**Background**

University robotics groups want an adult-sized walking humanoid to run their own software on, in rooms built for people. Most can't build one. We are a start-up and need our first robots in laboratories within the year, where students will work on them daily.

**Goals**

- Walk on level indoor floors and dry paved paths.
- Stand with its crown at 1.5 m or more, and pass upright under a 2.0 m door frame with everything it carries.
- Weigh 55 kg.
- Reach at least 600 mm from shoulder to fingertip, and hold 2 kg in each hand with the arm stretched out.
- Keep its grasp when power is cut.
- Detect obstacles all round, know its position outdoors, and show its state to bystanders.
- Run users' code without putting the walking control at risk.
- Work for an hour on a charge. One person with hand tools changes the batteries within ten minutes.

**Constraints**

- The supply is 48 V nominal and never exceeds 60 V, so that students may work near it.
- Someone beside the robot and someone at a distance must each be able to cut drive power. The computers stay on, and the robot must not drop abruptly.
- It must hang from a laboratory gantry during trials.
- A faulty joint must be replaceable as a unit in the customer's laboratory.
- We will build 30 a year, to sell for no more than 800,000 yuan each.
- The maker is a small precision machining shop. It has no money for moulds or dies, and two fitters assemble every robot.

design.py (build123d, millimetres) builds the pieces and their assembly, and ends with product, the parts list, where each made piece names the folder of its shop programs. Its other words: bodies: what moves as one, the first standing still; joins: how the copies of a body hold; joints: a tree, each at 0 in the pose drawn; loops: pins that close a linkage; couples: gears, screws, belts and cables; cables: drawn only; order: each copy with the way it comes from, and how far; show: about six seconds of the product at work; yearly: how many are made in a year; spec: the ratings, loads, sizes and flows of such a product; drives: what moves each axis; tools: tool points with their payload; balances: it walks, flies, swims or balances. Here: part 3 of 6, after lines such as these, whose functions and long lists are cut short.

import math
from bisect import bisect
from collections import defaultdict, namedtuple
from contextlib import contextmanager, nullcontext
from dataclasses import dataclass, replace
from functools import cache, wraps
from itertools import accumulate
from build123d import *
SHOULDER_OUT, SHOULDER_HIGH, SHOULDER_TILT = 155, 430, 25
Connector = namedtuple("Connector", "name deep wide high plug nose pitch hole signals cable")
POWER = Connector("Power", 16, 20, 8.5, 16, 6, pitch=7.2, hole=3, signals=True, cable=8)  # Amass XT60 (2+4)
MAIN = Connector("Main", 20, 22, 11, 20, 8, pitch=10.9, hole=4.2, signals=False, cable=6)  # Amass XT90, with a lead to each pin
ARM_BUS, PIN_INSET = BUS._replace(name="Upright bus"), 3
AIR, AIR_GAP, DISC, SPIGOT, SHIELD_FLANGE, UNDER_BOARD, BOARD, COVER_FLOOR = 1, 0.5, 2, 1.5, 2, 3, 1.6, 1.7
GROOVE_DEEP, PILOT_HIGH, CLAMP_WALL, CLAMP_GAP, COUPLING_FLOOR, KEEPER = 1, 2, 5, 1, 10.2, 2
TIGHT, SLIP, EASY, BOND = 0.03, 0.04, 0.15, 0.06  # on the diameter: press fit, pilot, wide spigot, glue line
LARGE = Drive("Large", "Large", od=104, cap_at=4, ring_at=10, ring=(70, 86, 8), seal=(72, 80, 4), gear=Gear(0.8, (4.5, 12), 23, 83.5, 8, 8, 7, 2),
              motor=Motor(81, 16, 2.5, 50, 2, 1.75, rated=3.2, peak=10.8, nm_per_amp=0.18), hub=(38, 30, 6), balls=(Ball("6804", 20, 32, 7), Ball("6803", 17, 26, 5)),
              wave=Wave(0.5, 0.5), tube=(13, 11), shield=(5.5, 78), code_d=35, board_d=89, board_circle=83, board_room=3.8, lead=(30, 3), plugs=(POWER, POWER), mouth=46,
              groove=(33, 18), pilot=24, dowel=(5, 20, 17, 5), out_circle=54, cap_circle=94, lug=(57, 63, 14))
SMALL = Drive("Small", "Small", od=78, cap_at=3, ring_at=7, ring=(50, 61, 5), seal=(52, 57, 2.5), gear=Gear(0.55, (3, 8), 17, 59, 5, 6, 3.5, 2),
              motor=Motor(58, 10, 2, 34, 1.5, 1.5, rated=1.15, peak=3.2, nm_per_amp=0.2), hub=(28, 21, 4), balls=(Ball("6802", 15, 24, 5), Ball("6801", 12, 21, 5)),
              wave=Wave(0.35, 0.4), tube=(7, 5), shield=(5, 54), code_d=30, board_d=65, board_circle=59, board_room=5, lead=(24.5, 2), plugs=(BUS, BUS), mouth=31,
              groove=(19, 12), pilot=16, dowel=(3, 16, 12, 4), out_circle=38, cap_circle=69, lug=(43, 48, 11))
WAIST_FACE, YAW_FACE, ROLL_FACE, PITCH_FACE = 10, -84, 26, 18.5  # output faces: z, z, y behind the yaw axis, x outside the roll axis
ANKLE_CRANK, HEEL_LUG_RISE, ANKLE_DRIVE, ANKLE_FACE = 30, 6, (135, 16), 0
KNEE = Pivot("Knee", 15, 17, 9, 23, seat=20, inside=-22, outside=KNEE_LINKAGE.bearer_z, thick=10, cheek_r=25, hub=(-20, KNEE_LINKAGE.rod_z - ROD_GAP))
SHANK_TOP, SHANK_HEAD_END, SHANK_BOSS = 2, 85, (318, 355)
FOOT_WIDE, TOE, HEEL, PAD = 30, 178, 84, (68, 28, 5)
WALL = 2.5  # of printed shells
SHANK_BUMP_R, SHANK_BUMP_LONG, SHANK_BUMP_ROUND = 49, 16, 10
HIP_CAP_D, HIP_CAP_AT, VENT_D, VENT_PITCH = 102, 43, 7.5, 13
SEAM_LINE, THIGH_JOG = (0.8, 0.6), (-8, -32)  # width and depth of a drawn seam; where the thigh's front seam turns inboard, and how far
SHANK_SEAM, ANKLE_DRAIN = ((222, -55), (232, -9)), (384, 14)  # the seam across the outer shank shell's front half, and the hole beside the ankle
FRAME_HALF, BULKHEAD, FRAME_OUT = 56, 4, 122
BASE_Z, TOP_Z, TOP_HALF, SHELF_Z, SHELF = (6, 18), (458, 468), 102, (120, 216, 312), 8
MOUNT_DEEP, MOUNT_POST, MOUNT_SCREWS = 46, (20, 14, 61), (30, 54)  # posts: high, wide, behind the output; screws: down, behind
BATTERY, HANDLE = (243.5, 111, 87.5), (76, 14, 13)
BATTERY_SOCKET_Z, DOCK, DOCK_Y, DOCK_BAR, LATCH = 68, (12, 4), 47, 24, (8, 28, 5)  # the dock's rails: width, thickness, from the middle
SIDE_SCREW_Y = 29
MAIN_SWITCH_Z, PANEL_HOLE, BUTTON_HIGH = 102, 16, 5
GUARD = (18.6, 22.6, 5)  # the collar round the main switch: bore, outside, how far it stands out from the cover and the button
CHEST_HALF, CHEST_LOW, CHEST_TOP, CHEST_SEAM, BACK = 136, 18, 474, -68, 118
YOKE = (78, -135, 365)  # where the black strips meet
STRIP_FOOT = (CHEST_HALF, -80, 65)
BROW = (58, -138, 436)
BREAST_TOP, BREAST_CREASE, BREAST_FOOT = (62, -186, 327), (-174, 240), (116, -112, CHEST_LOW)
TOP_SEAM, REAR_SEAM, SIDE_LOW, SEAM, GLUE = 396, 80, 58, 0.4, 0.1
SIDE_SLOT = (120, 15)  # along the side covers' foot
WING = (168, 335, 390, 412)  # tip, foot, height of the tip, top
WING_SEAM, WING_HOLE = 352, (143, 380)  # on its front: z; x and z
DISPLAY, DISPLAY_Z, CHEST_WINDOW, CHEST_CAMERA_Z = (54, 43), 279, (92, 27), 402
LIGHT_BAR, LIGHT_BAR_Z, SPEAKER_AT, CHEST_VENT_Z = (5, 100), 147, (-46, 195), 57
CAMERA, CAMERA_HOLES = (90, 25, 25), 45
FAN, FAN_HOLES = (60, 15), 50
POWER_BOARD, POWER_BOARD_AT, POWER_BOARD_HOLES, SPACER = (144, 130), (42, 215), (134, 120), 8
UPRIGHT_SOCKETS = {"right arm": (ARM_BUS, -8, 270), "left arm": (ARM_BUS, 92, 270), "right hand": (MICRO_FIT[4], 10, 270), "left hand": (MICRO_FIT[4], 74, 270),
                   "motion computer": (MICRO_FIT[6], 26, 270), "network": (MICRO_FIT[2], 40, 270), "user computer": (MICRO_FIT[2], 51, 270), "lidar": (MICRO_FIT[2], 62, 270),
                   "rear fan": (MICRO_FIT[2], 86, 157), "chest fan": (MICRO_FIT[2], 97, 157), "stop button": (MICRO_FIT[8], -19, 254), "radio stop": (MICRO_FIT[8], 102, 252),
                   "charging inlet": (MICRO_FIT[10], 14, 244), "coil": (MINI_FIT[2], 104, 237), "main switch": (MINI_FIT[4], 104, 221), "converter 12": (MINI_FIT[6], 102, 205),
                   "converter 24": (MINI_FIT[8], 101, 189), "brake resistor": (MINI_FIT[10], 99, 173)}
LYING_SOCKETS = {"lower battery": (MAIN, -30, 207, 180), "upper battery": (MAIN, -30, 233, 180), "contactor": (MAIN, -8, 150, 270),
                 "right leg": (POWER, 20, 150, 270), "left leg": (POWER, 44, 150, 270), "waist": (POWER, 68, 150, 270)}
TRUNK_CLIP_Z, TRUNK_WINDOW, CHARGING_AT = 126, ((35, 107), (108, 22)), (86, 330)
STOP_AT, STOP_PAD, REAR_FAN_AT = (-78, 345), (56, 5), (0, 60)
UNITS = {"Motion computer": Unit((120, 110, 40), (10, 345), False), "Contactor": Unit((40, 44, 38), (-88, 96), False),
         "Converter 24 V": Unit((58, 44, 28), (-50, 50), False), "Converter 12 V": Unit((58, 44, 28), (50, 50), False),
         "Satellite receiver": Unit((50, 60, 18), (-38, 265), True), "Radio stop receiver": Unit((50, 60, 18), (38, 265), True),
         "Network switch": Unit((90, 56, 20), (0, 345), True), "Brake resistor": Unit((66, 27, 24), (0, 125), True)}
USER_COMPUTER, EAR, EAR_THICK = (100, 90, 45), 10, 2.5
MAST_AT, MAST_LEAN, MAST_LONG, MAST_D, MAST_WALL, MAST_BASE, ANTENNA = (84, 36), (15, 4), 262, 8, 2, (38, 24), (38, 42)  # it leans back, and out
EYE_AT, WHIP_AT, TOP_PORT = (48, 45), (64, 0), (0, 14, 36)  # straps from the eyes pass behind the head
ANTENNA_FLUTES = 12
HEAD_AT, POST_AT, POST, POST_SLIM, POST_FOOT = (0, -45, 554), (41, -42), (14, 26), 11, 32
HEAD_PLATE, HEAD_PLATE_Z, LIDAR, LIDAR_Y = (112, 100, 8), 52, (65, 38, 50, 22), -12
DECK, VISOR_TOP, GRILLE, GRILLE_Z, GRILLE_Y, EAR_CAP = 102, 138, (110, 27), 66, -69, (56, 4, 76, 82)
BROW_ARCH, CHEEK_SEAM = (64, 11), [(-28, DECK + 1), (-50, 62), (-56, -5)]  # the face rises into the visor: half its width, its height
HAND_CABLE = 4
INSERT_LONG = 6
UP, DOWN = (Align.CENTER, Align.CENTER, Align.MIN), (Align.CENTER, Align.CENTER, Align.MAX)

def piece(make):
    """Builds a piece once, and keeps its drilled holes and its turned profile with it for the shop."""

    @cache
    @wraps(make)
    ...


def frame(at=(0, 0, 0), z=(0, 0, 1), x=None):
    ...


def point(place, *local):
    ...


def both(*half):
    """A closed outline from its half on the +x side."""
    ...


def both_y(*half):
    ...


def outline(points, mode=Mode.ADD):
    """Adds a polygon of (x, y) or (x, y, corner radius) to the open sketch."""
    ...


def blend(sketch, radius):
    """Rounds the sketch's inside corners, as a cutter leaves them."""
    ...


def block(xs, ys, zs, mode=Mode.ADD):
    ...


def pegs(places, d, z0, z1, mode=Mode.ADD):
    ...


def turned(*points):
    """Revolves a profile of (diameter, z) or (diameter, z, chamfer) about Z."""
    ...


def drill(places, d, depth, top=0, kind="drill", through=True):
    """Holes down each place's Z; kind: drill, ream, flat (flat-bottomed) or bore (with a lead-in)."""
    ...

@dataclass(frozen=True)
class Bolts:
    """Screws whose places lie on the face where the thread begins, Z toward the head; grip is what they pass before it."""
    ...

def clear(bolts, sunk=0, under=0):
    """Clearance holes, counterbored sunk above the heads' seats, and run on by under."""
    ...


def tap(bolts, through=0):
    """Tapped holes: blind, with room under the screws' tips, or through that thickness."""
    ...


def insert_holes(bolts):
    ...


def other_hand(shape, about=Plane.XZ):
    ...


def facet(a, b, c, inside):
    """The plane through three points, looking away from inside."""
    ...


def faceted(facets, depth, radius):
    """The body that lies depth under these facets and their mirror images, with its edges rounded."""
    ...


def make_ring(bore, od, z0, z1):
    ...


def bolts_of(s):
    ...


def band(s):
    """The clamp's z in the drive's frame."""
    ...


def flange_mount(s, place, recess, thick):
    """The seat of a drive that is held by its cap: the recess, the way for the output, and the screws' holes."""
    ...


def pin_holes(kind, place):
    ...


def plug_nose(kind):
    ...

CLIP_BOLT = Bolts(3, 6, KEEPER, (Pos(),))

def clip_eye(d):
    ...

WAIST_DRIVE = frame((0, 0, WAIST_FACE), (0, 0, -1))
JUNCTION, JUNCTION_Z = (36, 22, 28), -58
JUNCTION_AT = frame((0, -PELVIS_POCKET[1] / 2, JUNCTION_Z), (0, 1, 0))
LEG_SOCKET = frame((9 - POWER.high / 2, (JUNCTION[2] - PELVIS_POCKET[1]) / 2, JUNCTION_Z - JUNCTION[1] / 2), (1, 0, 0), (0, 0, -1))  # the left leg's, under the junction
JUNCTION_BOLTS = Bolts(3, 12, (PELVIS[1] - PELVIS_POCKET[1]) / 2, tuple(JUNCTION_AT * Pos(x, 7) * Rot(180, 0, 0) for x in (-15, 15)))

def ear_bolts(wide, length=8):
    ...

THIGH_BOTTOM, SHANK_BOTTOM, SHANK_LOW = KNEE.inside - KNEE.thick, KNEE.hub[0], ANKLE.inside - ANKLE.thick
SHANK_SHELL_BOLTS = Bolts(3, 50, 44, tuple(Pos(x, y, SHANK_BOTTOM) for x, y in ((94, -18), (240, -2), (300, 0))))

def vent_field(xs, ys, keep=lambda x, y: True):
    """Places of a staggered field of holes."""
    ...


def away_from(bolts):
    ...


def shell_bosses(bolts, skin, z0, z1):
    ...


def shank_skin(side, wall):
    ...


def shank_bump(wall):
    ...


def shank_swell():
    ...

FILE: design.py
def shank_shell(side):
    with BuildPart() as shell:
        add(shank_skin(side, 0))
        add(shank_bump(0) if side < 0 else shank_swell())
        add(shank_skin(side, WALL), mode=Mode.SUBTRACT)
        if side < 0:
            add(shank_bump(WALL), mode=Mode.SUBTRACT)
        with BuildSketch(Plane.XY.offset(KNEE.hub[0] - 4)):
            outline([(30, -60), (78, -60), (78, -42), (92, -38), (92, 36), (30, 36)])
        extrude(amount=8 - 2 * KNEE.hub[0], mode=Mode.SUBTRACT)
        with BuildSketch(Plane.XY.offset(-FOOT_WIDE / 2 - 2)):
            outline([(392, -60), (392, 0), (368, 25), (368, 60), (440, 60), (440, -60)])
        extrude(amount=FOOT_WIDE + 4, mode=Mode.SUBTRACT)
        if side > 0:
            block((368, 440), (12, 60), (0, 22.5), Mode.SUBTRACT)
            shell_bosses(SHANK_SHELL_BOLTS, shank_skin(side, WALL / 2), SHANK_TOP, 60)
            clear(SHANK_SHELL_BOLTS, sunk=25)
            with BuildSketch(Plane.XY.offset(30), mode=Mode.PRIVATE) as seam:
                outline([*SHANK_SEAM, *((x + SEAM_LINE[0], y) for x, y in reversed(SHANK_SEAM))])
            add(extrude(seam.sketch, amount=20, dir=(0, 0, 1), mode=Mode.PRIVATE) - shank_skin(side, SEAM_LINE[1]), mode=Mode.SUBTRACT)
            pegs([Pos(*ANKLE_DRAIN)], 4, 25, 45, Mode.SUBTRACT)
        else:
            shell_bosses(SHANK_SHELL_BOLTS, shank_skin(side, WALL / 2), -60, SHANK_BOTTOM)
            insert_holes(SHANK_SHELL_BOLTS)
            block((55, 80), (-28, -12), (-32, -20), Mode.SUBTRACT)
            on_bump = lambda x, y: math.dist((x, y), (ANKLE_DRIVE[0] + SHANK_BUMP_LONG / 2, ANKLE_DRIVE[1])) < SHANK_BUMP_R - 9
            pegs(vent_field((98, 190), (-24, 60), on_bump), VENT_D, -75, -57, Mode.SUBTRACT)
            wedges = vent_field((208, 256), (-36, 30), lambda x, y: x + y < 226) + vent_field((262, 335), (-26, 34), lambda x, y: 278 < x + y < 324)
            pegs([p for p in wedges if away_from(SHANK_SHELL_BOLTS)(p.position.X, p.position.Y)], VENT_D - 1, -50, -22, Mode.SUBTRACT)
    return shell.part


@piece
def make_left_outer_shank_shell():
    return shank_shell(1)


@piece
def make_right_outer_shank_shell():
    return other_hand(make_left_outer_shank_shell())


@piece
def make_left_inner_shank_shell():
    return shank_shell(-1)


@piece
def make_right_inner_shank_shell():
    return other_hand(make_left_inner_shank_shell())


# ================================================================ Torso frame
PITCH_JOINT = Pos(SHOULDER_OUT, 0, SHOULDER_HIGH) * Rot(0, -SHOULDER_TILT, 0)
PITCH_DRIVE = PITCH_JOINT * frame((0, 0, 0), (1, 0, 0), (0, 0, 1))
FRAME_FACE = FRAME_HALF + BULKHEAD
ARM_PORT = (100, 72)  # the arms' cables leave the top cover at this x and y
Grommet = namedtuple("Grommet", "bore hole od lip")
PORT_GROMMET, INLET_GROMMET = Grommet(13, 18, 20.5, 1.5), Grommet(HAND_CABLE, 6.5, 9, 1.5)
HAND_CLIP = frame((72, FRAME_FACE, 438), (0, 1, 0), (0, 0, -1))  # it takes the pull of the hand's cable


def edge_bolts(size, spots, side):
    """Through the front (-1) or rear (1) bulkhead at (x, z), into the edges of the plates between them."""
    return Bolts(size, BULKHEAD + 2 * size, BULKHEAD, tuple(frame((x, side * FRAME_HALF, z), (0, side, 0)) for x, z in spots))


def base_bolts(side):
    return edge_bolts(5, [(x, sum(BASE_Z) / 2) for x in (-110, -76, 76, 110)], side)


def shelf_bolts(side, z):
    return edge_bolts(4, [(x, z + SHELF / 2) for x in (-90, 90)], side)


def top_bolts(side):
    return edge_bolts(4, [(x, sum(TOP_Z) / 2) for x in (-88, -16, 16, 88)], side)


def mount_bolts(side, hand=1):
    spots = [point(PITCH_DRIVE, -MOUNT_SCREWS[0], 0, -behind) for behind in (SMALL.groove[0], MOUNT_SCREWS[1])]
    return replace(edge_bolts(5, [(hand * p.X, p.Z) for p in spots], side), head="ISO7380")


def on_bulkhead(at, front):
    side = -1 if front else 1
    return frame((at[0], side * FRAME_FACE, at[1]), (0, side, 0), (-side, 0, 0))


def shelf_ends(hand, levels, y):
    """Places on the left (1) or right (-1) ends of these shelves, y before and behind their middle."""
    return tuple(frame((hand * FRAME_OUT, k * y, z + SHELF / 2), (hand, 0, 0), (0, hand, 0)) for z in levels for k in (-1, 1))


def side_cover_bolts(hand, levels=SHELF_Z[::2]):
    return Bolts(3, 10, 4, shelf_ends(hand, levels, SIDE_SCREW_Y), "ISO7380")


# The packs slide in from the left onto the plugs of the dock, and two latches on the middle shelf are turned across them.
DOCK_AT = frame((-FRAME_OUT, 0, SHELF_Z[1] + SHELF / 2), (-1, 0, 0), (0, -1, 0))
DOCK_BOLTS = Bolts(4, 12, DOCK[1], shelf_ends(-1, SHELF_Z, DOCK_Y), "ISO7380")
LATCH_BOLTS = Bolts(4, 12, LATCH[2], shelf_ends(1, SHELF_Z[1:2], DOCK_Y), "ISO7380")
GUARD_BOLTS = Bolts(3, 12, 6, shelf_ends(1, SHELF_Z[:1], 12))
CHEST_BOLTS = Bolts(3, 10, BULKHEAD, tuple(frame((s * x, -FRAME_FACE, z), (0, 1, 0)) for x, z in ((82, 352), (84, 96)) for s in (1, -1)))
REAR_COVER_BOLTS = Bolts(3, 10, 6, tuple(frame((s * 108, FRAME_FACE, z), (0, 1, 0)) for z in (44, 372) for s in (1, -1)))
TOP_COVER_BOLTS = Bolts(3, 12, CHEST_TOP - TOP_Z[1] - 0.2, tuple(Pos(s * 92, y, TOP_Z[1]) for s in (1, -1) for y in (-30, 8)), "ISO10642")
POST_BOLTS = Bolts(5, 20, TOP_Z[1] - TOP_Z[0], tuple(Pos(s * POST_AT[0], POST_AT[1] + y, TOP_Z[1]) * Rot(180, 0, 0) for s in (1, -1) for y in (-6.5, 6.5)))
MAST_BOLTS = Bolts(4, 20, 12, tuple(Pos(MAST_AT[0] + x, MAST_AT[1], TOP_Z[1]) for x in (-13, 13)))
EYE_BOLTS = Bolts(8, 13, 0, tuple(Pos(s * EYE_AT[0], EYE_AT[1], TOP_Z[1]) for s in (1, -1)))
WHIP_BOLT = Bolts(6, 8, 0, (Pos(*WHIP_AT, TOP_Z[1]),))
USER_COMPUTER_AT = Pos(0, 0, SHELF_Z[2] + SHELF)
POWER_BOARD_FOOT = on_bulkhead(POWER_BOARD_AT, False)
SPACER_BOLTS = Bolts(3, BULKHEAD, 0, tuple(POWER_BOARD_FOOT * Pos(i * POWER_BOARD_HOLES[0] / 2, j * POWER_BOARD_HOLES[1] / 2) for i in (1, -1) for j in (1, -1)))
POWER_BOARD_BOLTS = Bolts(3, 6, BOARD, tuple(p * Pos(0, 0, SPACER) for p in SPACER_BOLTS.places))
TRUNK_CLIP_BOLTS = replace(SPACER_BOLTS, places=tuple(frame((LYING_SOCKETS[name][1] - clip_eye(POWER.cable).X, FRAME_FACE, TRUNK_CLIP_Z), (0, 1, 0)) for name in ("left leg", "right leg")))
BATTERY_AT = [Pos(0, 0, z + SHELF) for z in SHELF_Z[:2]]


def unit_bolts(unit):
    return ear_bolts(unit.size[0], 6).moved(on_bulkhead(unit.at, unit.front))


@piece
def make_torso_base():
    with BuildPart() as base:
        with BuildSketch(Plane.XY.offset(BASE_Z[0])):
            RectangleRounded(2 * FRAME_OUT, 2 * FRAME_HALF, 3)
        extrude(amount=BASE_Z[1] - BASE_Z[0])
        with BuildSketch(Plane.XY.offset(BASE_Z[1])):
            with Locations((88, 0), (-88, 0)):
                RectangleRounded(56, 72, 9)
        extrude(amount=2.5 + BASE_Z[0] - BASE_Z[1], mode=Mode.SUBTRACT)
        cap = WAIST_FACE + LARGE.cap_at
        flange_mount(LARGE, WAIST_DRIVE, BASE_Z[1] - cap, cap - BASE_Z[0])
        for side in (1, -1):
            tap(base_bolts(side))
    return base.part


@piece
def make_shelf():
    window_x, window = 88, (52, 78)
    end_web = FRAME_OUT - window_x - window[0] / 2
    with BuildPart() as shelf:
        with BuildSketch():
            RectangleRounded(2 * FRAME_OUT, 2 * FRAME_HALF, 3)
            RectangleRounded(84, 92, 9, mode=Mode.SUBTRACT)
            with Locations((window_x, 0), (-window_x, 0)):
                RectangleRounded(*window, 9, mode=Mode.SUBTRACT)
        extrude(amount=SHELF)
        for side in (1, -1):
            tap(shelf_bolts(side, 0))
            tap(replace(DOCK_BOLTS, places=shelf_ends(side, (0,), DOCK_Y)))
            tap(side_cover_bolts(side, (0,)), through=end_web)
        tap(GUARD_BOLTS.within(Pos(0, 0, SHELF_Z[0])), through=end_web)
        tap(ear_bolts(USER_COMPUTER[0]).moved(Pos(0, 0, SHELF)), through=SHELF)
    return shelf.part


@piece
def make_battery_dock():
    """The packs stop against its two rails, and each crossbar carries a plug."""
    plugs = [DOCK_AT.inverse() * place for place in DOCK_PLUGS]
    with BuildPart() as dock:
        with BuildSketch() as ladder:
            with GridLocations(2 * DOCK_Y, 1, 2, 1):
                RectangleRounded(DOCK[0], SHELF_Z[2] - SHELF_Z[0] + DOCK[0], 3)
            with Locations(*((0, p.position.Y) for p in plugs)):
                Rectangle(2 * DOCK_Y, DOCK_BAR)
            blend(ladder, 2)
            with Locations(*((0, p.position.Y) for p in plugs)):
                RectangleRounded(MAIN.wide + 1, MAIN.high + 1, 2, mode=Mode.SUBTRACT)
        extrude(amount=DOCK[1])
        clear(DOCK_BOLTS.within(DOCK_AT))
        for place in plugs:
            tap(DOCK_PLUG_BOLTS.moved(place), through=DOCK[1])
    return dock.part


@piece
def make_battery_latch():
    """Slackened and turned along the shelf's edge, it lets both packs pass. 30 g sideways bends it to 150 MPa."""
    with BuildPart() as latch:
        Box(*LATCH, align=UP)
        clear(replace(LATCH_BOLTS, places=(Pos(),)))
    return latch.part


@piece
def make_top_plate():
    thick = TOP_Z[1] - TOP_Z[0]
    with BuildPart() as plate:
        with BuildSketch(Plane.XY.offset(TOP_Z[0])):
            RectangleRounded(2 * TOP_HALF, 2 * FRAME_HALF, 3)
            with Locations(TOP_PORT[:2]):
                RectangleRounded(TOP_PORT[2] + 24, TOP_PORT[2], 9, mode=Mode.SUBTRACT)
            with Locations((0, -25)):
                RectangleRounded(54, 28, 9, mode=Mode.SUBTRACT)
            with Locations((70, -24), (-70, -24)):
                RectangleRounded(26, 32, 9, mode=Mode.SUBTRACT)
        extrude(amount=thick)
        for side in (1, -1):
            tap(top_bolts(side))
        clear(POST_BOLTS)
        for bolts in (TOP_COVER_BOLTS, MAST_BOLTS, EYE_BOLTS, WHIP_BOLT):
            tap(bolts, through=thick)
    return plate.part


@piece
def make_shoulder_mount():
    s = SMALL
    with BuildPart() as mount:
        with BuildSketch(Plane.XY.offset(band(s)[0])):
            outline(both_y((-CLAMP_GAP / 2, FRAME_HALF), (-MOUNT_DEEP, FRAME_HALF, 3)))
            Circle(s.seat_r, mode=Mode.SUBTRACT)
        extrude(amount=band(s)[1] - band(s)[0])
        with BuildSketch(Plane.XY.offset(band(s)[0])):
            with Locations(*((-MOUNT_SCREWS[0], side * (FRAME_HALF - MOUNT_POST[1] / 2)) for side in (1, -1))):
                Rectangle(*MOUNT_POST[:2])
        extrude(amount=-MOUNT_POST[2] - band(s)[0])
        tap(bolts_of(s).lug)
        for side in (1, -1):
            tap(mount_bolts(side).within(PITCH_DRIVE))
    return mount.part


BULKHEAD_FLAT = frame((0, 0, 0), (0, -1, 0), (1, 0, 0))


def bulkhead_place(side):
    return Pos(0, side * (FRAME_HALF + BULKHEAD / 2) + BULKHEAD / 2, 0) * BULKHEAD_FLAT


def bulkhead(side):
    """Drawn flat: x across the torso, y up."""
    flat = bulkhead_place(side)
    windows = [((0, 417), (132, 60)), ((0, 78), (120, 72)), ((0, 172), (120, 72)), *(((s * 94, z), (36, 64)) for s in (1, -1) for z in (172, 268)),
               ((0, 351), (84, 50)), *(((s * 38, 268), (44, 64)) for s in (1, -1))] if side < 0 else [
        ((0, 426), (132, 44)), *(((POWER_BOARD_AT[0], z), (112, 64)) for z in (178, 260)), *(((-56, z), (40, 64)) for z in (172, 268)), (UNITS["Motion computer"].at, (100, 84)), TRUNK_WINDOW,
        *(((s * ARM_PORT[0], 405), (22, 34)) for s in (1, -1)), *(((-100, z + SHELF + BATTERY[2] / 2), (28, 50)) for z in SHELF_Z[:2])]
    with BuildSketch(mode=Mode.PRIVATE) as plate:
        outline(both((52, 28, 6), (64, BASE_Z[0], 3), (FRAME_OUT, BASE_Z[0], 3), (FRAME_OUT, 345, 30), (164, 383, 6), (150, 411, 6), (FRAME_OUT, 411, 10), (TOP_HALF, TOP_Z[1], 6)))
        for at, size in windows:
            with Locations(at):
                RectangleRounded(*size, 8, mode=Mode.SUBTRACT)
    extrude(plate.sketch, amount=BULKHEAD)
    for bolts in (base_bolts(side), top_bolts(side), mount_bolts(side), mount_bolts(side, -1), *(shelf_bolts(side, z) for z in SHELF_Z)):
        clear(bolts.within(flat))
    for unit in (u for u in UNITS.values() if u.front == (side < 0)):
        tap(unit_bolts(unit).within(flat), through=BULKHEAD)
    if side < 0:
        clear(CHEST_BOLTS.within(flat))
    else:
        for bolts in (SPACER_BOLTS, TRUNK_CLIP_BOLTS, REAR_COVER_BOLTS, *(CLIP_BOLT.moved(Pos(x, 0) * HAND_CLIP) for x in (0, -2 * HAND_CLIP.position.X))):
            tap(bolts.within(flat), through=BULKHEAD)
        drill([Pos(p.position.X, p.position.Z, BULKHEAD) for p in CHEST_BOLTS.places], 10, BULKHEAD)  # for the driver


@piece
def make_front_bulkhead():
    with BuildPart() as plate:
        bulkhead(-1)
    return plate.part


@piece
def make_rear_bulkhead():
    with BuildPart() as plate:
        bulkhead(1)
    return plate.part


def power_sockets():
    """Each socket's kind and place, on the torso."""
    top = FRAME_FACE + SPACER + BOARD
    upright = {name: (kind, frame((x, top + kind.deep, z - kind.high / 2), x=(0, 1, 0))) for name, (kind, x, z) in UPRIGHT_SOCKETS.items()}
    return {name: (kind, frame((x, top, z), (0, 1, 0)) * Rot(0, 0, -turn)) for name, (kind, x, z, turn) in LYING_SOCKETS.items()} | upright


def socket_feet():
    """Each socket's kind and its mouth's place on the power board; an upright one's pins lie under its middle."""
    at = lambda x, z: Pos(POWER_BOARD_AT[0] - x, z - POWER_BOARD_AT[1])
    upright = {name: (kind, at(x, z) * Rot(0, 0, 90) * Pos((kind.deep - PIN_INSET) * (kind is ARM_BUS), 0)) for name, (kind, x, z) in UPRIGHT_SOCKETS.items()}
    return {name: (kind, at(x, z) * Rot(0, 0, 180 - turn)) for name, (kind, x, z, turn) in LYING_SOCKETS.items()} | upright


@piece
def make_power_board():
    with BuildPart() as board:
        with BuildSketch():
            RectangleRounded(*POWER_BOARD, 3)
            with GridLocations(*POWER_BOARD_HOLES, 2, 2):
                Circle(1.6, mode=Mode.SUBTRACT)
            for kind, place in socket_feet().values():
                if isinstance(kind, Connector):
                    pin_holes(kind, place)
        extrude(amount=BOARD)
    return board.part


# ---------------------------------------------------------------- Bought units of the torso
# Each is its outer case with its fixing points, without its insides
@piece
def make_unit(size):
    wide, high, deep = size
    with BuildPart() as unit:
        Box(wide, high, deep, align=UP)
        fillet(unit.edges().filter_by(Axis.Z), 3)
        Box(wide + 2 * EAR, min(high - 6, 20), EAR_THICK, align=UP)
        clear(ear_bolts(wide))
    return unit.part


@piece
def make_junction():
    with BuildPart() as junction:
        Box(*JUNCTION, align=UP)
        pegs(JUNCTION_BOLTS.within(JUNCTION_AT).places, 3, -8, 0, Mode.SUBTRACT)
        nose = extrude((JUNCTION_AT.inverse() * LEG_SOCKET) * plug_nose(POWER), amount=-POWER.nose, mode=Mode.PRIVATE)
        add([nose, mirror(nose, Plane.YZ, mode=Mode.PRIVATE)], mode=Mode.SUBTRACT)
    return junction.part


BATTERY_SOCKET = frame((-BATTERY[0] / 2, 0, BATTERY_SOCKET_Z), (-1, 0, 0), (0, -1, 0))
DOCK_REACH = FRAME_OUT + DOCK[1] - BATTERY[0] / 2  # from a plug's flange to the pack
DOCK_PLUGS = [pack * BATTERY_SOCKET * Pos(0, 0, DOCK_REACH) for pack in BATTERY_AT]
DOCK_PLUG = (42, 15, 7)  # its flange, from whose end both leads leave
DOCK_PLUG_BOLTS = Bolts(3, 6, EAR_THICK, (Pos(-17, 0), Pos(17, 0)))


@piece
def make_battery():
    with BuildPart() as pack:
        Box(*BATTERY, align=UP)
        fillet(pack.edges().filter_by(Axis.X), 4)
        with BuildSketch(Plane.XY.offset((BATTERY[2] - HANDLE[1]) / 2)):
            RectangleRounded(BATTERY[0] + 2 * HANDLE[2], HANDLE[0], 4)
        extrude(amount=HANDLE[1])
        with Locations(BATTERY_SOCKET):
            Box(MAIN.wide + EASY, MAIN.high + EASY, MAIN.nose + 0.5, align=DOWN, mode=Mode.SUBTRACT)
    return pack.part


@piece
def make_battery_plug():
    with BuildPart() as plug:
        with BuildSketch():
            RectangleRounded(MAIN.wide, MAIN.high, 2)
        extrude(amount=-DOCK_REACH - MAIN.nose)
        chamfer(plug.edges().group_by(Axis.Z)[0], 1)
        with BuildSketch():
            RectangleRounded(*DOCK_PLUG[:2], 1)
        extrude(amount=DOCK_PLUG[2])
        clear(DOCK_PLUG_BOLTS, sunk=DOCK_PLUG[2] - DOCK_PLUG_BOLTS.grip)
    return plug.part


@piece
def make_spacer():
    with BuildPart() as spacer:
        with BuildSketch():
            RegularPolygon(2.75, 6, major_radius=False)
        extrude(amount=SPACER)
        Cylinder(1.5, BULKHEAD, align=DOWN)
        pegs([Pos()], 3, SPACER - 6, SPACER, Mode.SUBTRACT)
    return spacer.part


@piece
def make_lifting_eye():
    """DIN 580 M8."""
    with BuildPart() as eye:
        turned((0, 7), (12, 7), (20, 4), (20, 0), (8, 0), (8, -EYE_BOLTS.length, 1), (0, -EYE_BOLTS.length))
        with Locations(Pos(0, 0, 18.2) * Rot(0, 90, 0)):
            Torus(14, 4)
    return eye.part


@piece
def make_whip_antenna():
    with BuildPart() as whip:
        turned((0, 92), (9, 92, 3), (22, 30), (22, 12), (16, 8), (16, 0), (6, 0), (6, -WHIP_BOLT.length, 0.7), (0, -WHIP_BOLT.length))
    return whip.part


MAST_FOOT_HIGH = 40
MAST = Pos(*MAST_AT, TOP_Z[1] + 12) * Rot(-MAST_LEAN[0], MAST_LEAN[1], 0)


@piece
def make_mast_foot():
    foot = Pos(*MAST_AT, TOP_Z[1])
    with BuildPart() as part:
        with BuildSketch():
            RectangleRounded(*MAST_BASE, 6)
        extrude(amount=MAST_BOLTS.grip)
        with BuildSketch(Plane(foot.inverse() * MAST).offset(-3)):
            SlotOverall(MAST_BASE[1] - 2, MAST_D + 6, rotation=90)
        extrude(amount=MAST_FOOT_HIGH + 3 - MAST_BOLTS.grip)
        pegs([foot.inverse() * MAST], MAST_D + 0.2, 0, MAST_FOOT_HIGH, Mode.SUBTRACT)
        clear(MAST_BOLTS.within(foot))
    return part.part


@piece
def make_mast():
    with BuildPart() as tube:
        turned((MAST_D - 2 * MAST_WALL, 0), (MAST_D, 0), (MAST_D, MAST_LONG), (MAST_D - 2 * MAST_WALL, MAST_LONG))
    return tube.part


@piece
def make_satellite_antenna():
    d, high = ANTENNA
    with BuildPart() as antenna:
        turned((0, high - 12), (d - 2, high - 12, 3), (d, -2), (d, -10, 1), (16, -10), (16, -12), (MAST_D + BOND, -12), (MAST_D + BOND, 0), (0, 0))
        with BuildSketch(Plane.XY.offset(4)):
            with PolarLocations(d / 2, ANTENNA_FLUTES):
                Rectangle(3.6, 3)
        extrude(amount=high, mode=Mode.SUBTRACT)
    return antenna.part


CAMERA_BOLTS = Bolts(3, 8, 4, tuple(Pos(x, 0) * Rot(180, 0, 0) for x in (-CAMERA_HOLES / 2, CAMERA_HOLES / 2)))


@piece
def make_depth_camera():
    """Its back is at z = 0."""
    with BuildPart() as camera:
        with BuildSketch():
            SlotOverall(*CAMERA[:2])
        extrude(amount=CAMERA[2])
        with Locations(*((x, 0, CAMERA[2]) for x in (-32, -17, 12, 32))):
            Cone(3, 5.5, 1.5, align=DOWN, mode=Mode.SUBTRACT)
        pegs(CAMERA_BOLTS.places, 3, -5, 0, Mode.SUBTRACT)
    return camera.part


FAN_BOLTS = Bolts(3, 20, FAN[1], tuple(Pos(s * FAN_HOLES / 2, s * FAN_HOLES / 2) for s in (1, -1)))


@piece
def make_fan():
    with BuildPart() as fan:
        with BuildSketch():
            RectangleRounded(FAN[0], FAN[0], 4)
            Circle(FAN[0] / 2 - 1.5, mode=Mode.SUBTRACT)
            Circle(12)
            with PolarLocations(20, 7):
                Rectangle(19, 2.5)
        extrude(amount=FAN[1])
        clear(FAN_BOLTS)
    return fan.part


@piece
def make_stop_button():
    """The panel's outer face is at z = 0."""
    with BuildPart() as button:
        turned((0, 26), (24, 25), (40, 20, 1), (40, 15), (18, 12), (18, 6), (29, 6, 1), (29, 0), (22, 0), (22, -12), (21, -12), (21, -34), (0, -34))
    return button.part


def make_stop_nut():
    return make_ring(22, 29, -STOP_PAD[1] - 5, -STOP_PAD[1])


@piece
def make_main_switch():
    """The panel's outer face is at z = 0, as for the charging inlet."""
    with BuildPart() as switch:
        turned((0, BUTTON_HIGH), (12, BUTTON_HIGH, 0.8), (12, 1), (18, 1, 0.6), (18, 0), (PANEL_HOLE, 0), (PANEL_HOLE, -12), (14, -12), (14, -28), (0, -28))
    return switch.part


@piece
def make_switch_guard():
    """It carries the main switch on the lowest shelf, at the bottom of a collar that a fingertip enters and the elbow does not."""
    bolts = GUARD_BOLTS.within(MAIN_SWITCH_AT)
    x, y, foot = bolts.places[1].position
    with BuildPart() as guard:
        with BuildSketch(Plane.XY.offset(foot)):
            outline(both((x + 5, -x - 5, 10), (x + 5, y + SHELF / 2 - 0.5, 2)))
        extrude(amount=-foot)
        block((-2 * x, 2 * x), (y - SHELF / 2, y + SHELF), (foot + bolts.grip, 0), Mode.SUBTRACT)
        turned((GUARD[0], 0), (GUARD[1], 0), (GUARD[1], BUTTON_HIGH + GUARD[2], 0.6), (GUARD[0], BUTTON_HIGH + GUARD[2], 0.4))
        pegs([Pos()], 26, foot, -WALL, Mode.SUBTRACT)
        pegs([Pos()], PANEL_HOLE + 0.3, -WALL, 0, Mode.SUBTRACT)
        clear(bolts)
    return guard.part


@piece
def make_grommet(g):
    """The wall's outer face is at z = 0."""
    with BuildPart() as grommet:
        turned((g.bore, g.lip, 0.7), (g.od, g.lip, 0.7), (g.od, 0), (g.hole, 0), (g.hole, -WALL), (g.od, -WALL), (g.od, -WALL - g.lip, 0.7), (g.bore, -WALL - g.lip, 0.7))
    return grommet.part


@piece
def make_charging_inlet():
    with BuildPart() as inlet:
        turned((0, -3), (12, -3), (12, 4), (15, 4, 0.5), (15, 2), (19, 2, 0.5), (19, 0), (PANEL_HOLE, 0), (PANEL_HOLE, -12), (13, -12), (13, -18), (0, -18))
    return inlet.part


def make_panel_nut():
    return make_ring(PANEL_HOLE, 21, -WALL - 3, -WALL)


@piece
def make_display():
    with BuildPart() as display:
        Box(DISPLAY[0] + 12, DISPLAY[1] + 12, 6, align=DOWN)
        with BuildSketch():
            RectangleRounded(DISPLAY[0] - 0.6, DISPLAY[1] - 0.6, 2)
        extrude(amount=WALL - 0.5)
    return display.part


@piece
def make_light_bar():
    with BuildPart() as bar:
        Box(LIGHT_BAR[0] + 8, LIGHT_BAR[1] + 8, 4, align=DOWN)
        with BuildSketch():
            SlotOverall(LIGHT_BAR[1] - 0.6, LIGHT_BAR[0] - 0.6, rotation=90)
        extrude(amount=WALL)
    return bar.part


@piece
def make_speaker():
    with BuildPart() as speaker:
        turned((0, -3), (10, -3), (29, 0), (36, 0), (36, -3), (20, -6), (20, -10), (0, -10))
    return speaker.part

@piece
def make_chest_window():
    with BuildPart() as window:
        with BuildSketch():
            RectangleRounded(CHEST_WINDOW[0] + 5, CHEST_WINDOW[1] + 5, 5)
        extrude(amount=1.5)
    return window.part


# ================================================================ Torso covers
_in, _across = (0, 0, 250), Vector(1, 0, 0)
FRONT_FACET = facet(YOKE, STRIP_FOOT, Vector(YOKE) - _across, _in)
FLANK_FACET = facet(YOKE, STRIP_FOOT, Vector(YOKE) + Vector(0, 0, 1), _in)
FACE_FACET = facet(YOKE, BROW, Vector(YOKE) - _across, _in)
SHOULDER_CORNER, COLLAR = (CHEST_HALF, STRIP_FOOT[1], 422), (110, CHEST_SEAM + 8, CHEST_TOP)
BROW_FACET = facet(BROW, COLLAR, Vector(BROW) - _across, _in)
TORSO_FACETS = [FRONT_FACET, FLANK_FACET, FACE_FACET, facet(YOKE, BROW, SHOULDER_CORNER, _in), BROW_FACET,
                facet((CHEST_HALF, 0, 452), (COLLAR[0], 0, CHEST_TOP), (CHEST_HALF, 1, 452), _in), facet((CHEST_HALF, BACK - 30, 0), (CHEST_HALF - 22, BACK, 0), (CHEST_HALF, BACK - 30, 1), _in),
                facet((0, BACK, 430), (0, BACK - 44, CHEST_TOP), (1, BACK, 430), _in),
                *((Vector(at), Vector(n)) for at, n in (((CHEST_HALF, 0, 0), (1, 0, 0)), ((0, BACK, 0), (0, 1, 0)), ((0, 0, CHEST_TOP), (0, 0, 1)), ((0, 0, CHEST_LOW), (0, 0, -1))))]
_crease, _breast_in = Vector(0, *BREAST_CREASE), (0, -120, 200)
BREAST_UPPER = facet(BREAST_TOP, _crease, _crease + _across, _breast_in)
BREAST_LOWER = facet(BREAST_FOOT, _crease, _crease + _across, _breast_in)
BREAST_ROOT = ((YOKE[0] - 7, YOKE[1] + 2, YOKE[2] - 9), (CHEST_HALF - 5, STRIP_FOOT[1] - 2, STRIP_FOOT[2]))
BREAST_FACETS = [BREAST_UPPER, BREAST_LOWER, facet(*BREAST_ROOT, BREAST_TOP, _breast_in), facet(BREAST_TOP, BREAST_ROOT[0], Vector(BREAST_TOP) - _across, _breast_in),
                 facet(_crease + _across * 56, BREAST_FOOT, Vector(BREAST_FOOT) + Vector(10, 7, 0), _breast_in),
                 *((Vector(at), Vector(n)) for at, n in (((CHEST_HALF - 3, 0, 0), (1, 0, 0)), ((0, 0, CHEST_LOW + 0.5), (0, 0, -1)), ((0, -55, 0), (0, 1, 0))))]
BREAST_PLATE = both((50, 318), (51, BREAST_CREASE[1]), (106, CHEST_LOW + 8))  # the seam round the breast's flat face
STRIP_END = 54
_inner = [(YOKE[0] - 4, YOKE[2] - 6), (CHEST_HALF + 1, STRIP_END)]
_outer = [(YOKE[0] + 5, YOKE[2] - 3), (CHEST_HALF + 1, STRIP_END + 46)]
_sleeve = [(CHEST_HALF + 1, 414), (CHEST_HALF + 1, 430), (YOKE[0] - 3, YOKE[2] + 10)]
PANEL_OUTLINE = both(_inner[0], _inner[1], (CHEST_HALF + 1, 0))
FLANK_OUTLINE = [_outer[0], _outer[1], _sleeve[0]]
HOOD_OUTLINE = both(_sleeve[2], _sleeve[1], (CHEST_HALF + 1, CHEST_TOP + 1))
STRIP_OUTLINE = both(*_inner, _outer[1], _outer[0], *_sleeve)


def on_facet(plane, x, z, depth=0):
    """A frame on that facet, with Z outward and Y up."""
    at, n = plane
    y = at.Y - (n.X * (x - at.X) + n.Z * (z - at.Z)) / n.Y
    return frame(Vector(x, y, z) - n * depth, tuple(n), tuple(Vector(0, 0, 1).cross(n)))


DISPLAY_AT = on_facet(BREAST_UPPER, 0, DISPLAY_Z, WALL)
LIGHT_BAR_AT = on_facet(BREAST_LOWER, 0, LIGHT_BAR_Z, WALL)
SPEAKER_PLACE = on_facet(BREAST_LOWER, *SPEAKER_AT, WALL)
CHEST_FAN_AT = on_facet(BREAST_LOWER, 0, CHEST_VENT_Z + 4, WALL + 8) * Rot(180, 0, 0)
CHEST_WINDOW_AT = on_facet(FACE_FACET, 0, CHEST_CAMERA_Z, 2)
CHEST_CAMERA_AT = CHEST_WINDOW_AT * Pos(0, 0, -CAMERA[2] - 4)
REAR_FAN_PLACE = frame((REAR_FAN_AT[0], BACK - WALL - 6, REAR_FAN_AT[1]), (0, -1, 0))
STOP_PLACE, CHARGING_PLACE = (frame((x, BACK, z), (0, 1, 0)) for x, z in (STOP_AT, CHARGING_AT))
MAIN_SWITCH_AT = frame((CHEST_HALF - BUTTON_HIGH, 0, MAIN_SWITCH_Z), (1, 0, 0))
ARM_PORTS = [Pos(s * ARM_PORT[0], ARM_PORT[1], CHEST_TOP + 0.5) for s in (1, -1)]


@cache
def torso_skin(depth):
    return faceted(TORSO_FACETS, depth, 7)


@cache
def torso_wall(outer=0, inner=WALL):
    return torso_skin(outer) - torso_skin(inner)


def chest_prism(points, grow=0):
    """What lies before the chest's seam, within an outline seen from the front."""
    with BuildSketch(Plane.XZ.offset(-CHEST_SEAM), mode=Mode.PRIVATE) as shape:
        outline(points)
        if grow:
            offset(amount=grow, kind=Kind.INTERSECTION)
    return extrude(shape.sketch, amount=150, dir=(0, -1, 0), mode=Mode.PRIVATE)


def chest_posts(places, within):
    with BuildPart(mode=Mode.PRIVATE) as posts:
        pegs(places, 11, -120, 0)
    add(posts.part & within)
    insert_holes(replace(CHEST_BOLTS, places=places))


def vent_slots(place, rows):
    with BuildSketch(Plane(place), mode=Mode.PRIVATE) as slots:
        with Locations(*((20.5 * (k - (count - 1) / 2), 10 * (row - (len(rows) - 1) / 2)) for row, count in enumerate(rows) for k in range(count))):
            SlotOverall(12, 3.6)
    extrude(slots.sketch, amount=WALL + 0.5, both=True, mode=Mode.SUBTRACT)


def bezel(place, size, wide, high):
    """A raised frame with sloping sides round an opening."""
    with BuildSketch(Plane(place).offset(-0.5), mode=Mode.PRIVATE) as rim:
        RectangleRounded(size[0] + 2 * wide + 1, size[1] + 2 * wide + 1, wide + 3.5)
    extrude(rim.sketch, amount=high + 0.5, taper=45)


def fan_bosses(place, high):
    bolts = FAN_BOLTS.moved(place)
    pegs(bolts.places, 9, -high - 0.5, 0)
    pegs(bolts.places, 4, -INSERT_LONG - 0.5, 0, Mode.SUBTRACT)


@piece
def make_chest_frame():
    """The black strips, with flanges behind them that the silver panels are bonded to."""
    with BuildPart() as part:
        add(torso_wall(0.6, WALL + 1) & chest_prism(STRIP_OUTLINE, -SEAM))
        add(torso_wall(WALL + GLUE, 2 * WALL) & chest_prism(STRIP_OUTLINE, 6))
        block((-150, 150), (-200, 0), (0, STRIP_END + 4), Mode.SUBTRACT)
        chest_posts(CHEST_BOLTS.places[:2], torso_skin(WALL + 1))
    return part.part


@piece
def make_chest_panel():
    breast = lambda depth: faceted(BREAST_FACETS, depth, 6)
    with BuildPart() as panel:
        add(torso_wall() & chest_prism(PANEL_OUTLINE))
        add(breast(0) - torso_skin(1))
        add(breast(WALL) - torso_skin(0), mode=Mode.SUBTRACT)
        add(breast(WALL) & chest_prism(PANEL_OUTLINE, -16), mode=Mode.SUBTRACT)
        block((-150, 150), (CHEST_SEAM, 0), (0, CHEST_TOP), Mode.SUBTRACT)
        chest_posts(CHEST_BOLTS.places[2:], breast(1))
        bezel(DISPLAY_AT * Pos(0, 0, WALL), DISPLAY, 4, 1)
        add((breast(0) - breast(SEAM_LINE[1])) & (chest_prism(BREAST_PLATE, SEAM_LINE[0]) - chest_prism(BREAST_PLATE)), mode=Mode.SUBTRACT)
        with BuildSketch(Plane(DISPLAY_AT)):
            RectangleRounded(*DISPLAY, 2.3)
        with BuildSketch(Plane(LIGHT_BAR_AT)):
            SlotOverall(LIGHT_BAR[1], LIGHT_BAR[0], rotation=90)
        with BuildSketch(Plane(SPEAKER_PLACE)):
            with GridLocations(4.5, 4.5, 5, 5):
                Circle(1)
        extrude(amount=WALL + 1.5, both=True, mode=Mode.SUBTRACT)
        fan_bosses(CHEST_FAN_AT, 8)
        vent_slots(on_facet(BREAST_LOWER, 0, CHEST_VENT_Z), (3, 6, 5, 6, 3))
    return panel.part


@piece
def make_left_chest_flank():
    with BuildPart() as flank:
        add(torso_wall() & chest_prism(FLANK_OUTLINE))
        block((0, 200), (-200, 0), (0, STRIP_END + 70), Mode.SUBTRACT)
        with BuildSketch(Plane(on_facet(FLANK_FACET, 111, 294))):
            with Locations(*((6 * i, 8 * j - 5 * i) for i in (-1.5, -0.5, 0.5, 1.5) for j in (-1, 0, 1))):
                SlotOverall(6, 2.5, rotation=-60)
        extrude(amount=-WALL - 0.5, mode=Mode.SUBTRACT)
    return flank.part


@piece
def make_right_chest_flank():
    return other_hand(make_left_chest_flank(), Plane.YZ)


@piece
def make_chest_hood():
    w, h = CHEST_WINDOW
    with BuildPart() as hood:
        add(torso_wall() & chest_prism(HOOD_OUTLINE))
        with BuildSketch(Plane(CHEST_WINDOW_AT).offset(1)):
            RectangleRounded(w + 14, h + 13, 9)
        extrude(amount=-5)
        bezel(CHEST_WINDOW_AT * Pos(0, 0, 2), CHEST_WINDOW, 8, 2)
        with BuildSketch(Plane(CHEST_CAMERA_AT).offset(-4)):
            Rectangle(64, 16)
        extrude(amount=4)
        with BuildSketch(Plane(CHEST_CAMERA_AT).offset(-4)):
            with Locations((0, 12.5)):
                Rectangle(64, 10)
        extrude(amount=4)
        with BuildSketch(Plane(CHEST_CAMERA_AT)):
            with Locations((0, 16)):
                Rectangle(64, 3)
        extrude(amount=CAMERA[2] + 3)
        with BuildSketch(Plane(CHEST_WINDOW_AT).offset(-GLUE)):
            RectangleRounded(w + 5.6, h + 5.6, 5.3)
        extrude(amount=6, mode=Mode.SUBTRACT)
        with BuildSketch(Plane(CHEST_WINDOW_AT)):
            RectangleRounded(w, h, 4)
        extrude(amount=-4.5, mode=Mode.SUBTRACT)
        with BuildSketch(Plane(on_facet(BROW_FACET, 0, COLLAR[2] - 10))):
            SlotOverall(54, 5)
            with Locations((-48, 0)):
                RectangleRounded(16, 7, 2)
        extrude(amount=-WALL - 0.5, mode=Mode.SUBTRACT)
        clear(CAMERA_BOLTS.moved(CHEST_CAMERA_AT))
    return hood.part


def wing(inset):
    tip, foot, high, top = WING
    with BuildSketch(Plane.XZ.offset(-CHEST_SEAM - SEAM - inset), mode=Mode.PRIVATE) as shape:
        outline([(CHEST_HALF - 2 - inset, foot - 25 + inset), (CHEST_HALF + 4 - inset, foot + 8 + inset, 60), (tip + 2 - inset, high - 12 + inset, 10 - inset), (tip - 14 - inset, top + 2 + inset), (CHEST_HALF - 2 - inset, top + 2 + inset)])
    return extrude(shape.sketch, amount=-2 * (CHEST_SEAM + SEAM + inset), dir=(0, 1, 0), mode=Mode.PRIVATE)


def cut_to(xs, ys, zs):
    with Locations((xs[0], ys[0], zs[0])):
        Box(*(b - a for a, b in (xs, ys, zs)), align=Align.MIN, mode=Mode.INTERSECT)


@piece
def side_cover():
    bolts = side_cover_bolts(1)
    with BuildPart() as cover:
        add(torso_wall())
        cut_to((CHEST_HALF - 8, 200), (CHEST_SEAM + SEAM, REAR_SEAM), (0, TOP_SEAM))
        add(wing(0))
        add(wing(WALL), mode=Mode.SUBTRACT)
        block((100, CHEST_HALF + SEAM), (-80, 80), (TOP_SEAM, 430), Mode.SUBTRACT)
        block((CHEST_HALF, WING[0]), (CHEST_SEAM, CHEST_SEAM + SEAM + SEAM_LINE[1]), (WING_SEAM, WING_SEAM + SEAM_LINE[0]), Mode.SUBTRACT)
        pegs([frame((WING_HOLE[0], CHEST_SEAM, WING_HOLE[1]), (0, 1, 0))], 3, 0, WALL + 1, Mode.SUBTRACT)
        pegs([PITCH_DRIVE], SMALL.od + 3, -SMALL.length - 6, 10, Mode.SUBTRACT)
        pegs(bolts.places, 11, 0, CHEST_HALF - FRAME_OUT - 1)
        clear(bolts, sunk=CHEST_HALF - FRAME_OUT)
        with BuildSketch(Plane.YZ.offset(CHEST_HALF)):
            with Locations(*((0, p.position.Z + BATTERY[2] / 2) for p in BATTERY_AT)):
                RectangleRounded(HANDLE[0] + 1, HANDLE[1] + 1, 0.4)
            with Locations((0, SIDE_LOW - SIDE_SLOT[1] / 2)):
                RectangleRounded(*SIDE_SLOT, 3)
            with Locations((-52, 32), (-42, 32)):
                Circle(2)
        extrude(amount=-WALL, mode=Mode.SUBTRACT)
    return cover.part


SIDE_LEAN = Rot(0, 30, 0)


def leaning(cover):
    """A side cover is taller than the printer's chamber, and leans in it."""
    with BuildPart() as laid:
        add(cover.moved(SIDE_LEAN))
    return laid.part


@piece
def make_left_side_cover():
    with BuildPart() as cover:
        add(side_cover())
        pegs([MAIN_SWITCH_AT], GUARD[1] + 1, 0, BUTTON_HIGH, Mode.SUBTRACT)
        # Ribs beside the latches keep them shut, and keep the cover off while one is open.
        with Locations(*(p * Pos(k * (LATCH[0] / 2 + 2), 0, 1) for p in LATCH_BOLTS.places for k in (1, -1))):
            Box(WALL, LATCH[1], CHEST_HALF - FRAME_OUT - 2, align=UP)
    return leaning(cover.part)


@piece
def make_right_side_cover():
    return leaning(other_hand(side_cover(), Plane.YZ))


@piece
def make_back_cover():
    with BuildPart() as cover:
        add(torso_wall())
        cut_to((-200, 200), (REAR_SEAM + SEAM, 200), (0, TOP_SEAM))
        pegs(REAR_COVER_BOLTS.places, 12, 0, BACK - FRAME_FACE - 1)
        clear(REAR_COVER_BOLTS, sunk=BACK - FRAME_FACE)
        pegs([STOP_PLACE], STOP_PAD[0], -STOP_PAD[1], -1)
        pegs([STOP_PLACE], 22.3, -STOP_PAD[1], 0, Mode.SUBTRACT)
        pegs([CHARGING_PLACE], PANEL_HOLE + 0.3, -WALL, 0, Mode.SUBTRACT)
        vent_slots(REAR_FAN_PLACE * Pos(0, 0, -WALL - 6), (3, 2, 3, 2, 3))
        vent_slots(frame((10, BACK, 345), (0, 1, 0)), (5, 6, 5, 6, 5))
        fan_bosses(REAR_FAN_PLACE, 6)
    return cover.part


@piece
def make_top_cover():
    with BuildPart() as cover:
        add(torso_skin(0))
        pegs(ARM_PORTS, PORT_GROMMET.od + 1 + 2 * WALL, -20, 0)
        add(torso_skin(WALL), mode=Mode.SUBTRACT)
        pegs(ARM_PORTS, PORT_GROMMET.od + 1, -25, -WALL, Mode.SUBTRACT)
        pegs(ARM_PORTS, PORT_GROMMET.hole, -WALL, 0, Mode.SUBTRACT)
        cut_to((-200, 200), (CHEST_SEAM + SEAM, 200), (TOP_SEAM + SEAM, 500))
        pegs(TOP_COVER_BOLTS.places, 12, 0, CHEST_TOP - TOP_Z[1] - 1)
        clear(TOP_COVER_BOLTS)
        for s in (1, -1):
            block((s * 112, s * 200), (-57, 57), (TOP_SEAM, 500), Mode.SUBTRACT)
            block((s * 112, s * 200), (-66, 66), (TOP_SEAM, 416), Mode.SUBTRACT)
        with BuildSketch(Plane.XY.offset(CHEST_TOP)):
            with Locations(*((s * POST_AT[0], POST_AT[1]) for s in (1, -1))):
                RectangleRounded(POST[0] + 1, POST[1] + 1, 0.5)
            with Locations(TOP_PORT[:2]):
                RectangleRounded(TOP_PORT[2] + 20, TOP_PORT[2] - 4, 8)
            with Locations(*((s * EYE_AT[0], EYE_AT[1]) for s in (1, -1))):
                Circle(14)
            with Locations(WHIP_AT):
                Circle(11)
            with Locations(MAST_AT):
                RectangleRounded(MAST_BASE[0] + 1, MAST_BASE[1] + 1, 6.5)
        extrude(amount=-10, mode=Mode.SUBTRACT)
    return cover.part


# ================================================================ Head, drawn from the middle of its lower rim
UPRIGHT = Plane(origin=(0, 0, 0), x_dir=(0, 0, 1), z_dir=(0, -1, 0))
HEAD = Pos(*HEAD_AT)
POST_LONG = HEAD_AT[2] + HEAD_PLATE_Z - TOP_Z[1]
PLATE_TOP = HEAD_PLATE_Z + HEAD_PLATE[2]
NECK_BOLTS = Bolts(5, 16, HEAD_PLATE[2], tuple(Pos(p.position.X, p.position.Y - HEAD_AT[1], HEAD_PLATE_Z) for p in POST_BOLTS.places))
LIDAR_AT = Pos(0, LIDAR_Y, HEAD_PLATE_Z) * Rot(180, 0, 0)
LIDAR_BOLTS = Bolts(3, 12, HEAD_PLATE[2], tuple(Pos(x, y) * Rot(180, 0, 0) for x in (-18, 18) for y in (-24, 24)))
HEAD_BOLTS = Bolts(3, 14, HEAD_PLATE[2], tuple(Pos(s * 46, y, PLATE_TOP) * Rot(180, 0, 0) for s in (1, -1) for y in (-42, 42)))
HOOD_BOLTS = Bolts(3, 10, 4, tuple(Pos(s * 60, y, DECK) * Rot(180, 0, 0) for s in (1, -1) for y in (-12, 20)))
HEAD_CAMERA_AT = frame((0, -42.5, DECK + CAMERA[1] / 2 + BROW_ARCH[1] - 2), (0, -1, 0))
GRILLE_AT = frame((0, GRILLE_Y - GLUE, GRILLE_Z), (0, -1, 0))
EAR_CAP_AT = [frame((s * EAR_CAP[3], EAR_CAP[1], EAR_CAP[2]), (s, 0, 0)) for s in (1, -1)]
VISOR_CURVE = [(66, -30), (57, -60), (0, -74)]


@piece
def make_neck_post():
    foot = Pos(*POST_AT, TOP_Z[1])
    with BuildPart() as post:
        with BuildSketch(Plane.XZ):
            outline(both((POST[0] / 2, 0), (POST[0] / 2, POST_FOOT), (POST_SLIM / 2, POST_FOOT + 12), (POST_SLIM / 2, POST_LONG)))
        extrude(amount=POST[1] / 2, both=True)
        tap(replace(POST_BOLTS, places=POST_BOLTS.places[:2]).within(foot))
        tap(replace(NECK_BOLTS, places=NECK_BOLTS.places[:2]).moved(HEAD).within(foot))
    return post.part


@piece
def make_head_plate():
    with BuildPart() as plate:
        with BuildSketch(Plane.XY.offset(HEAD_PLATE_Z)):
            RectangleRounded(*HEAD_PLATE[:2], 12)
            with Locations((0, 36)):
                SlotOverall(52, 16, mode=Mode.SUBTRACT)
            with Locations((0, LIDAR_Y)):
                RectangleRounded(54, 36, 9, mode=Mode.SUBTRACT)
        extrude(amount=HEAD_PLATE[2])
        for bolts in (NECK_BOLTS, LIDAR_BOLTS.moved(LIDAR_AT), HEAD_BOLTS):
            clear(bolts)
    return plate.part


@piece
def make_lidar():
    side, high, dome_d, dome = LIDAR
    with BuildPart() as lidar:
        with BuildSketch():
            RectangleRounded(side, side, 8)
        extrude(amount=high)
        with Locations((0, 0, high + dome - dome_d / 2)):
            Sphere(dome_d / 2)
        pegs(LIDAR_BOLTS.places, 3, -5, 0, Mode.SUBTRACT)
    return lidar.part


def mouth(grow):
    """The recess of the grille."""
    low, top = GRILLE_Z - GRILLE[1] / 2 - 1 - grow, GRILLE_Z + GRILLE[1] / 2 + 1 + grow
    with BuildSketch(Plane.YZ, mode=Mode.PRIVATE) as shape:
        outline([(GRILLE_Y + grow, low), (GRILLE_Y + grow, top), (GRILLE_Y - 20, top + 15 + grow), (GRILLE_Y - 20, low - 3)])
    return extrude(shape.sketch, amount=GRILLE[0] / 2 + 1 + grow, both=True, mode=Mode.PRIVATE)


def visor_outline(inset, mode=Mode.ADD):
    (x0, y0), (x1, y1), (_, y2) = VISOR_CURVE
    outline([(x0 - inset, y0 + inset), (x1 + 3 - inset, y1 - 8 + inset, 16 - inset), (0, y2 - 3 + inset, 200 - inset), (-x1 - 3 + inset, y1 - 8 + inset, 16 - inset), (inset - x0, y0 + inset)], mode)


def brow(deck):
    half, high = BROW_ARCH
    with BuildPart(mode=Mode.PRIVATE) as arch:
        extrude(deck, amount=high, dir=(0, 0, 1))
        with BuildSketch(Plane.XZ.offset(40)):
            with BuildLine():
                ThreePointArc((-half, DECK - 0.5), (0, DECK + high - 0.5), (half, DECK - 0.5))
                Line((half, DECK - 0.5), (-half, DECK - 0.5))
            make_face()
        extrude(amount=60, mode=Mode.INTERSECT)
        with BuildSketch(Plane.XY.offset(DECK)):
            visor_outline(-SEAM)
        extrude(amount=high, mode=Mode.SUBTRACT)
    return arch.part


def cheek_seam():
    with BuildSketch(Plane.YZ, mode=Mode.PRIVATE) as line:
        top, (y, z), foot = CHEEK_SEAM
        outline([top, (y, z, 60), foot, (foot[0] + SEAM_LINE[0], foot[1]), (y + SEAM_LINE[0], z, 60), (top[0] + SEAM_LINE[0], top[1])])
    return extrude(line.sketch, amount=90, both=True, mode=Mode.PRIVATE).split(Plane.XY.offset(DECK), Keep.BOTTOM)
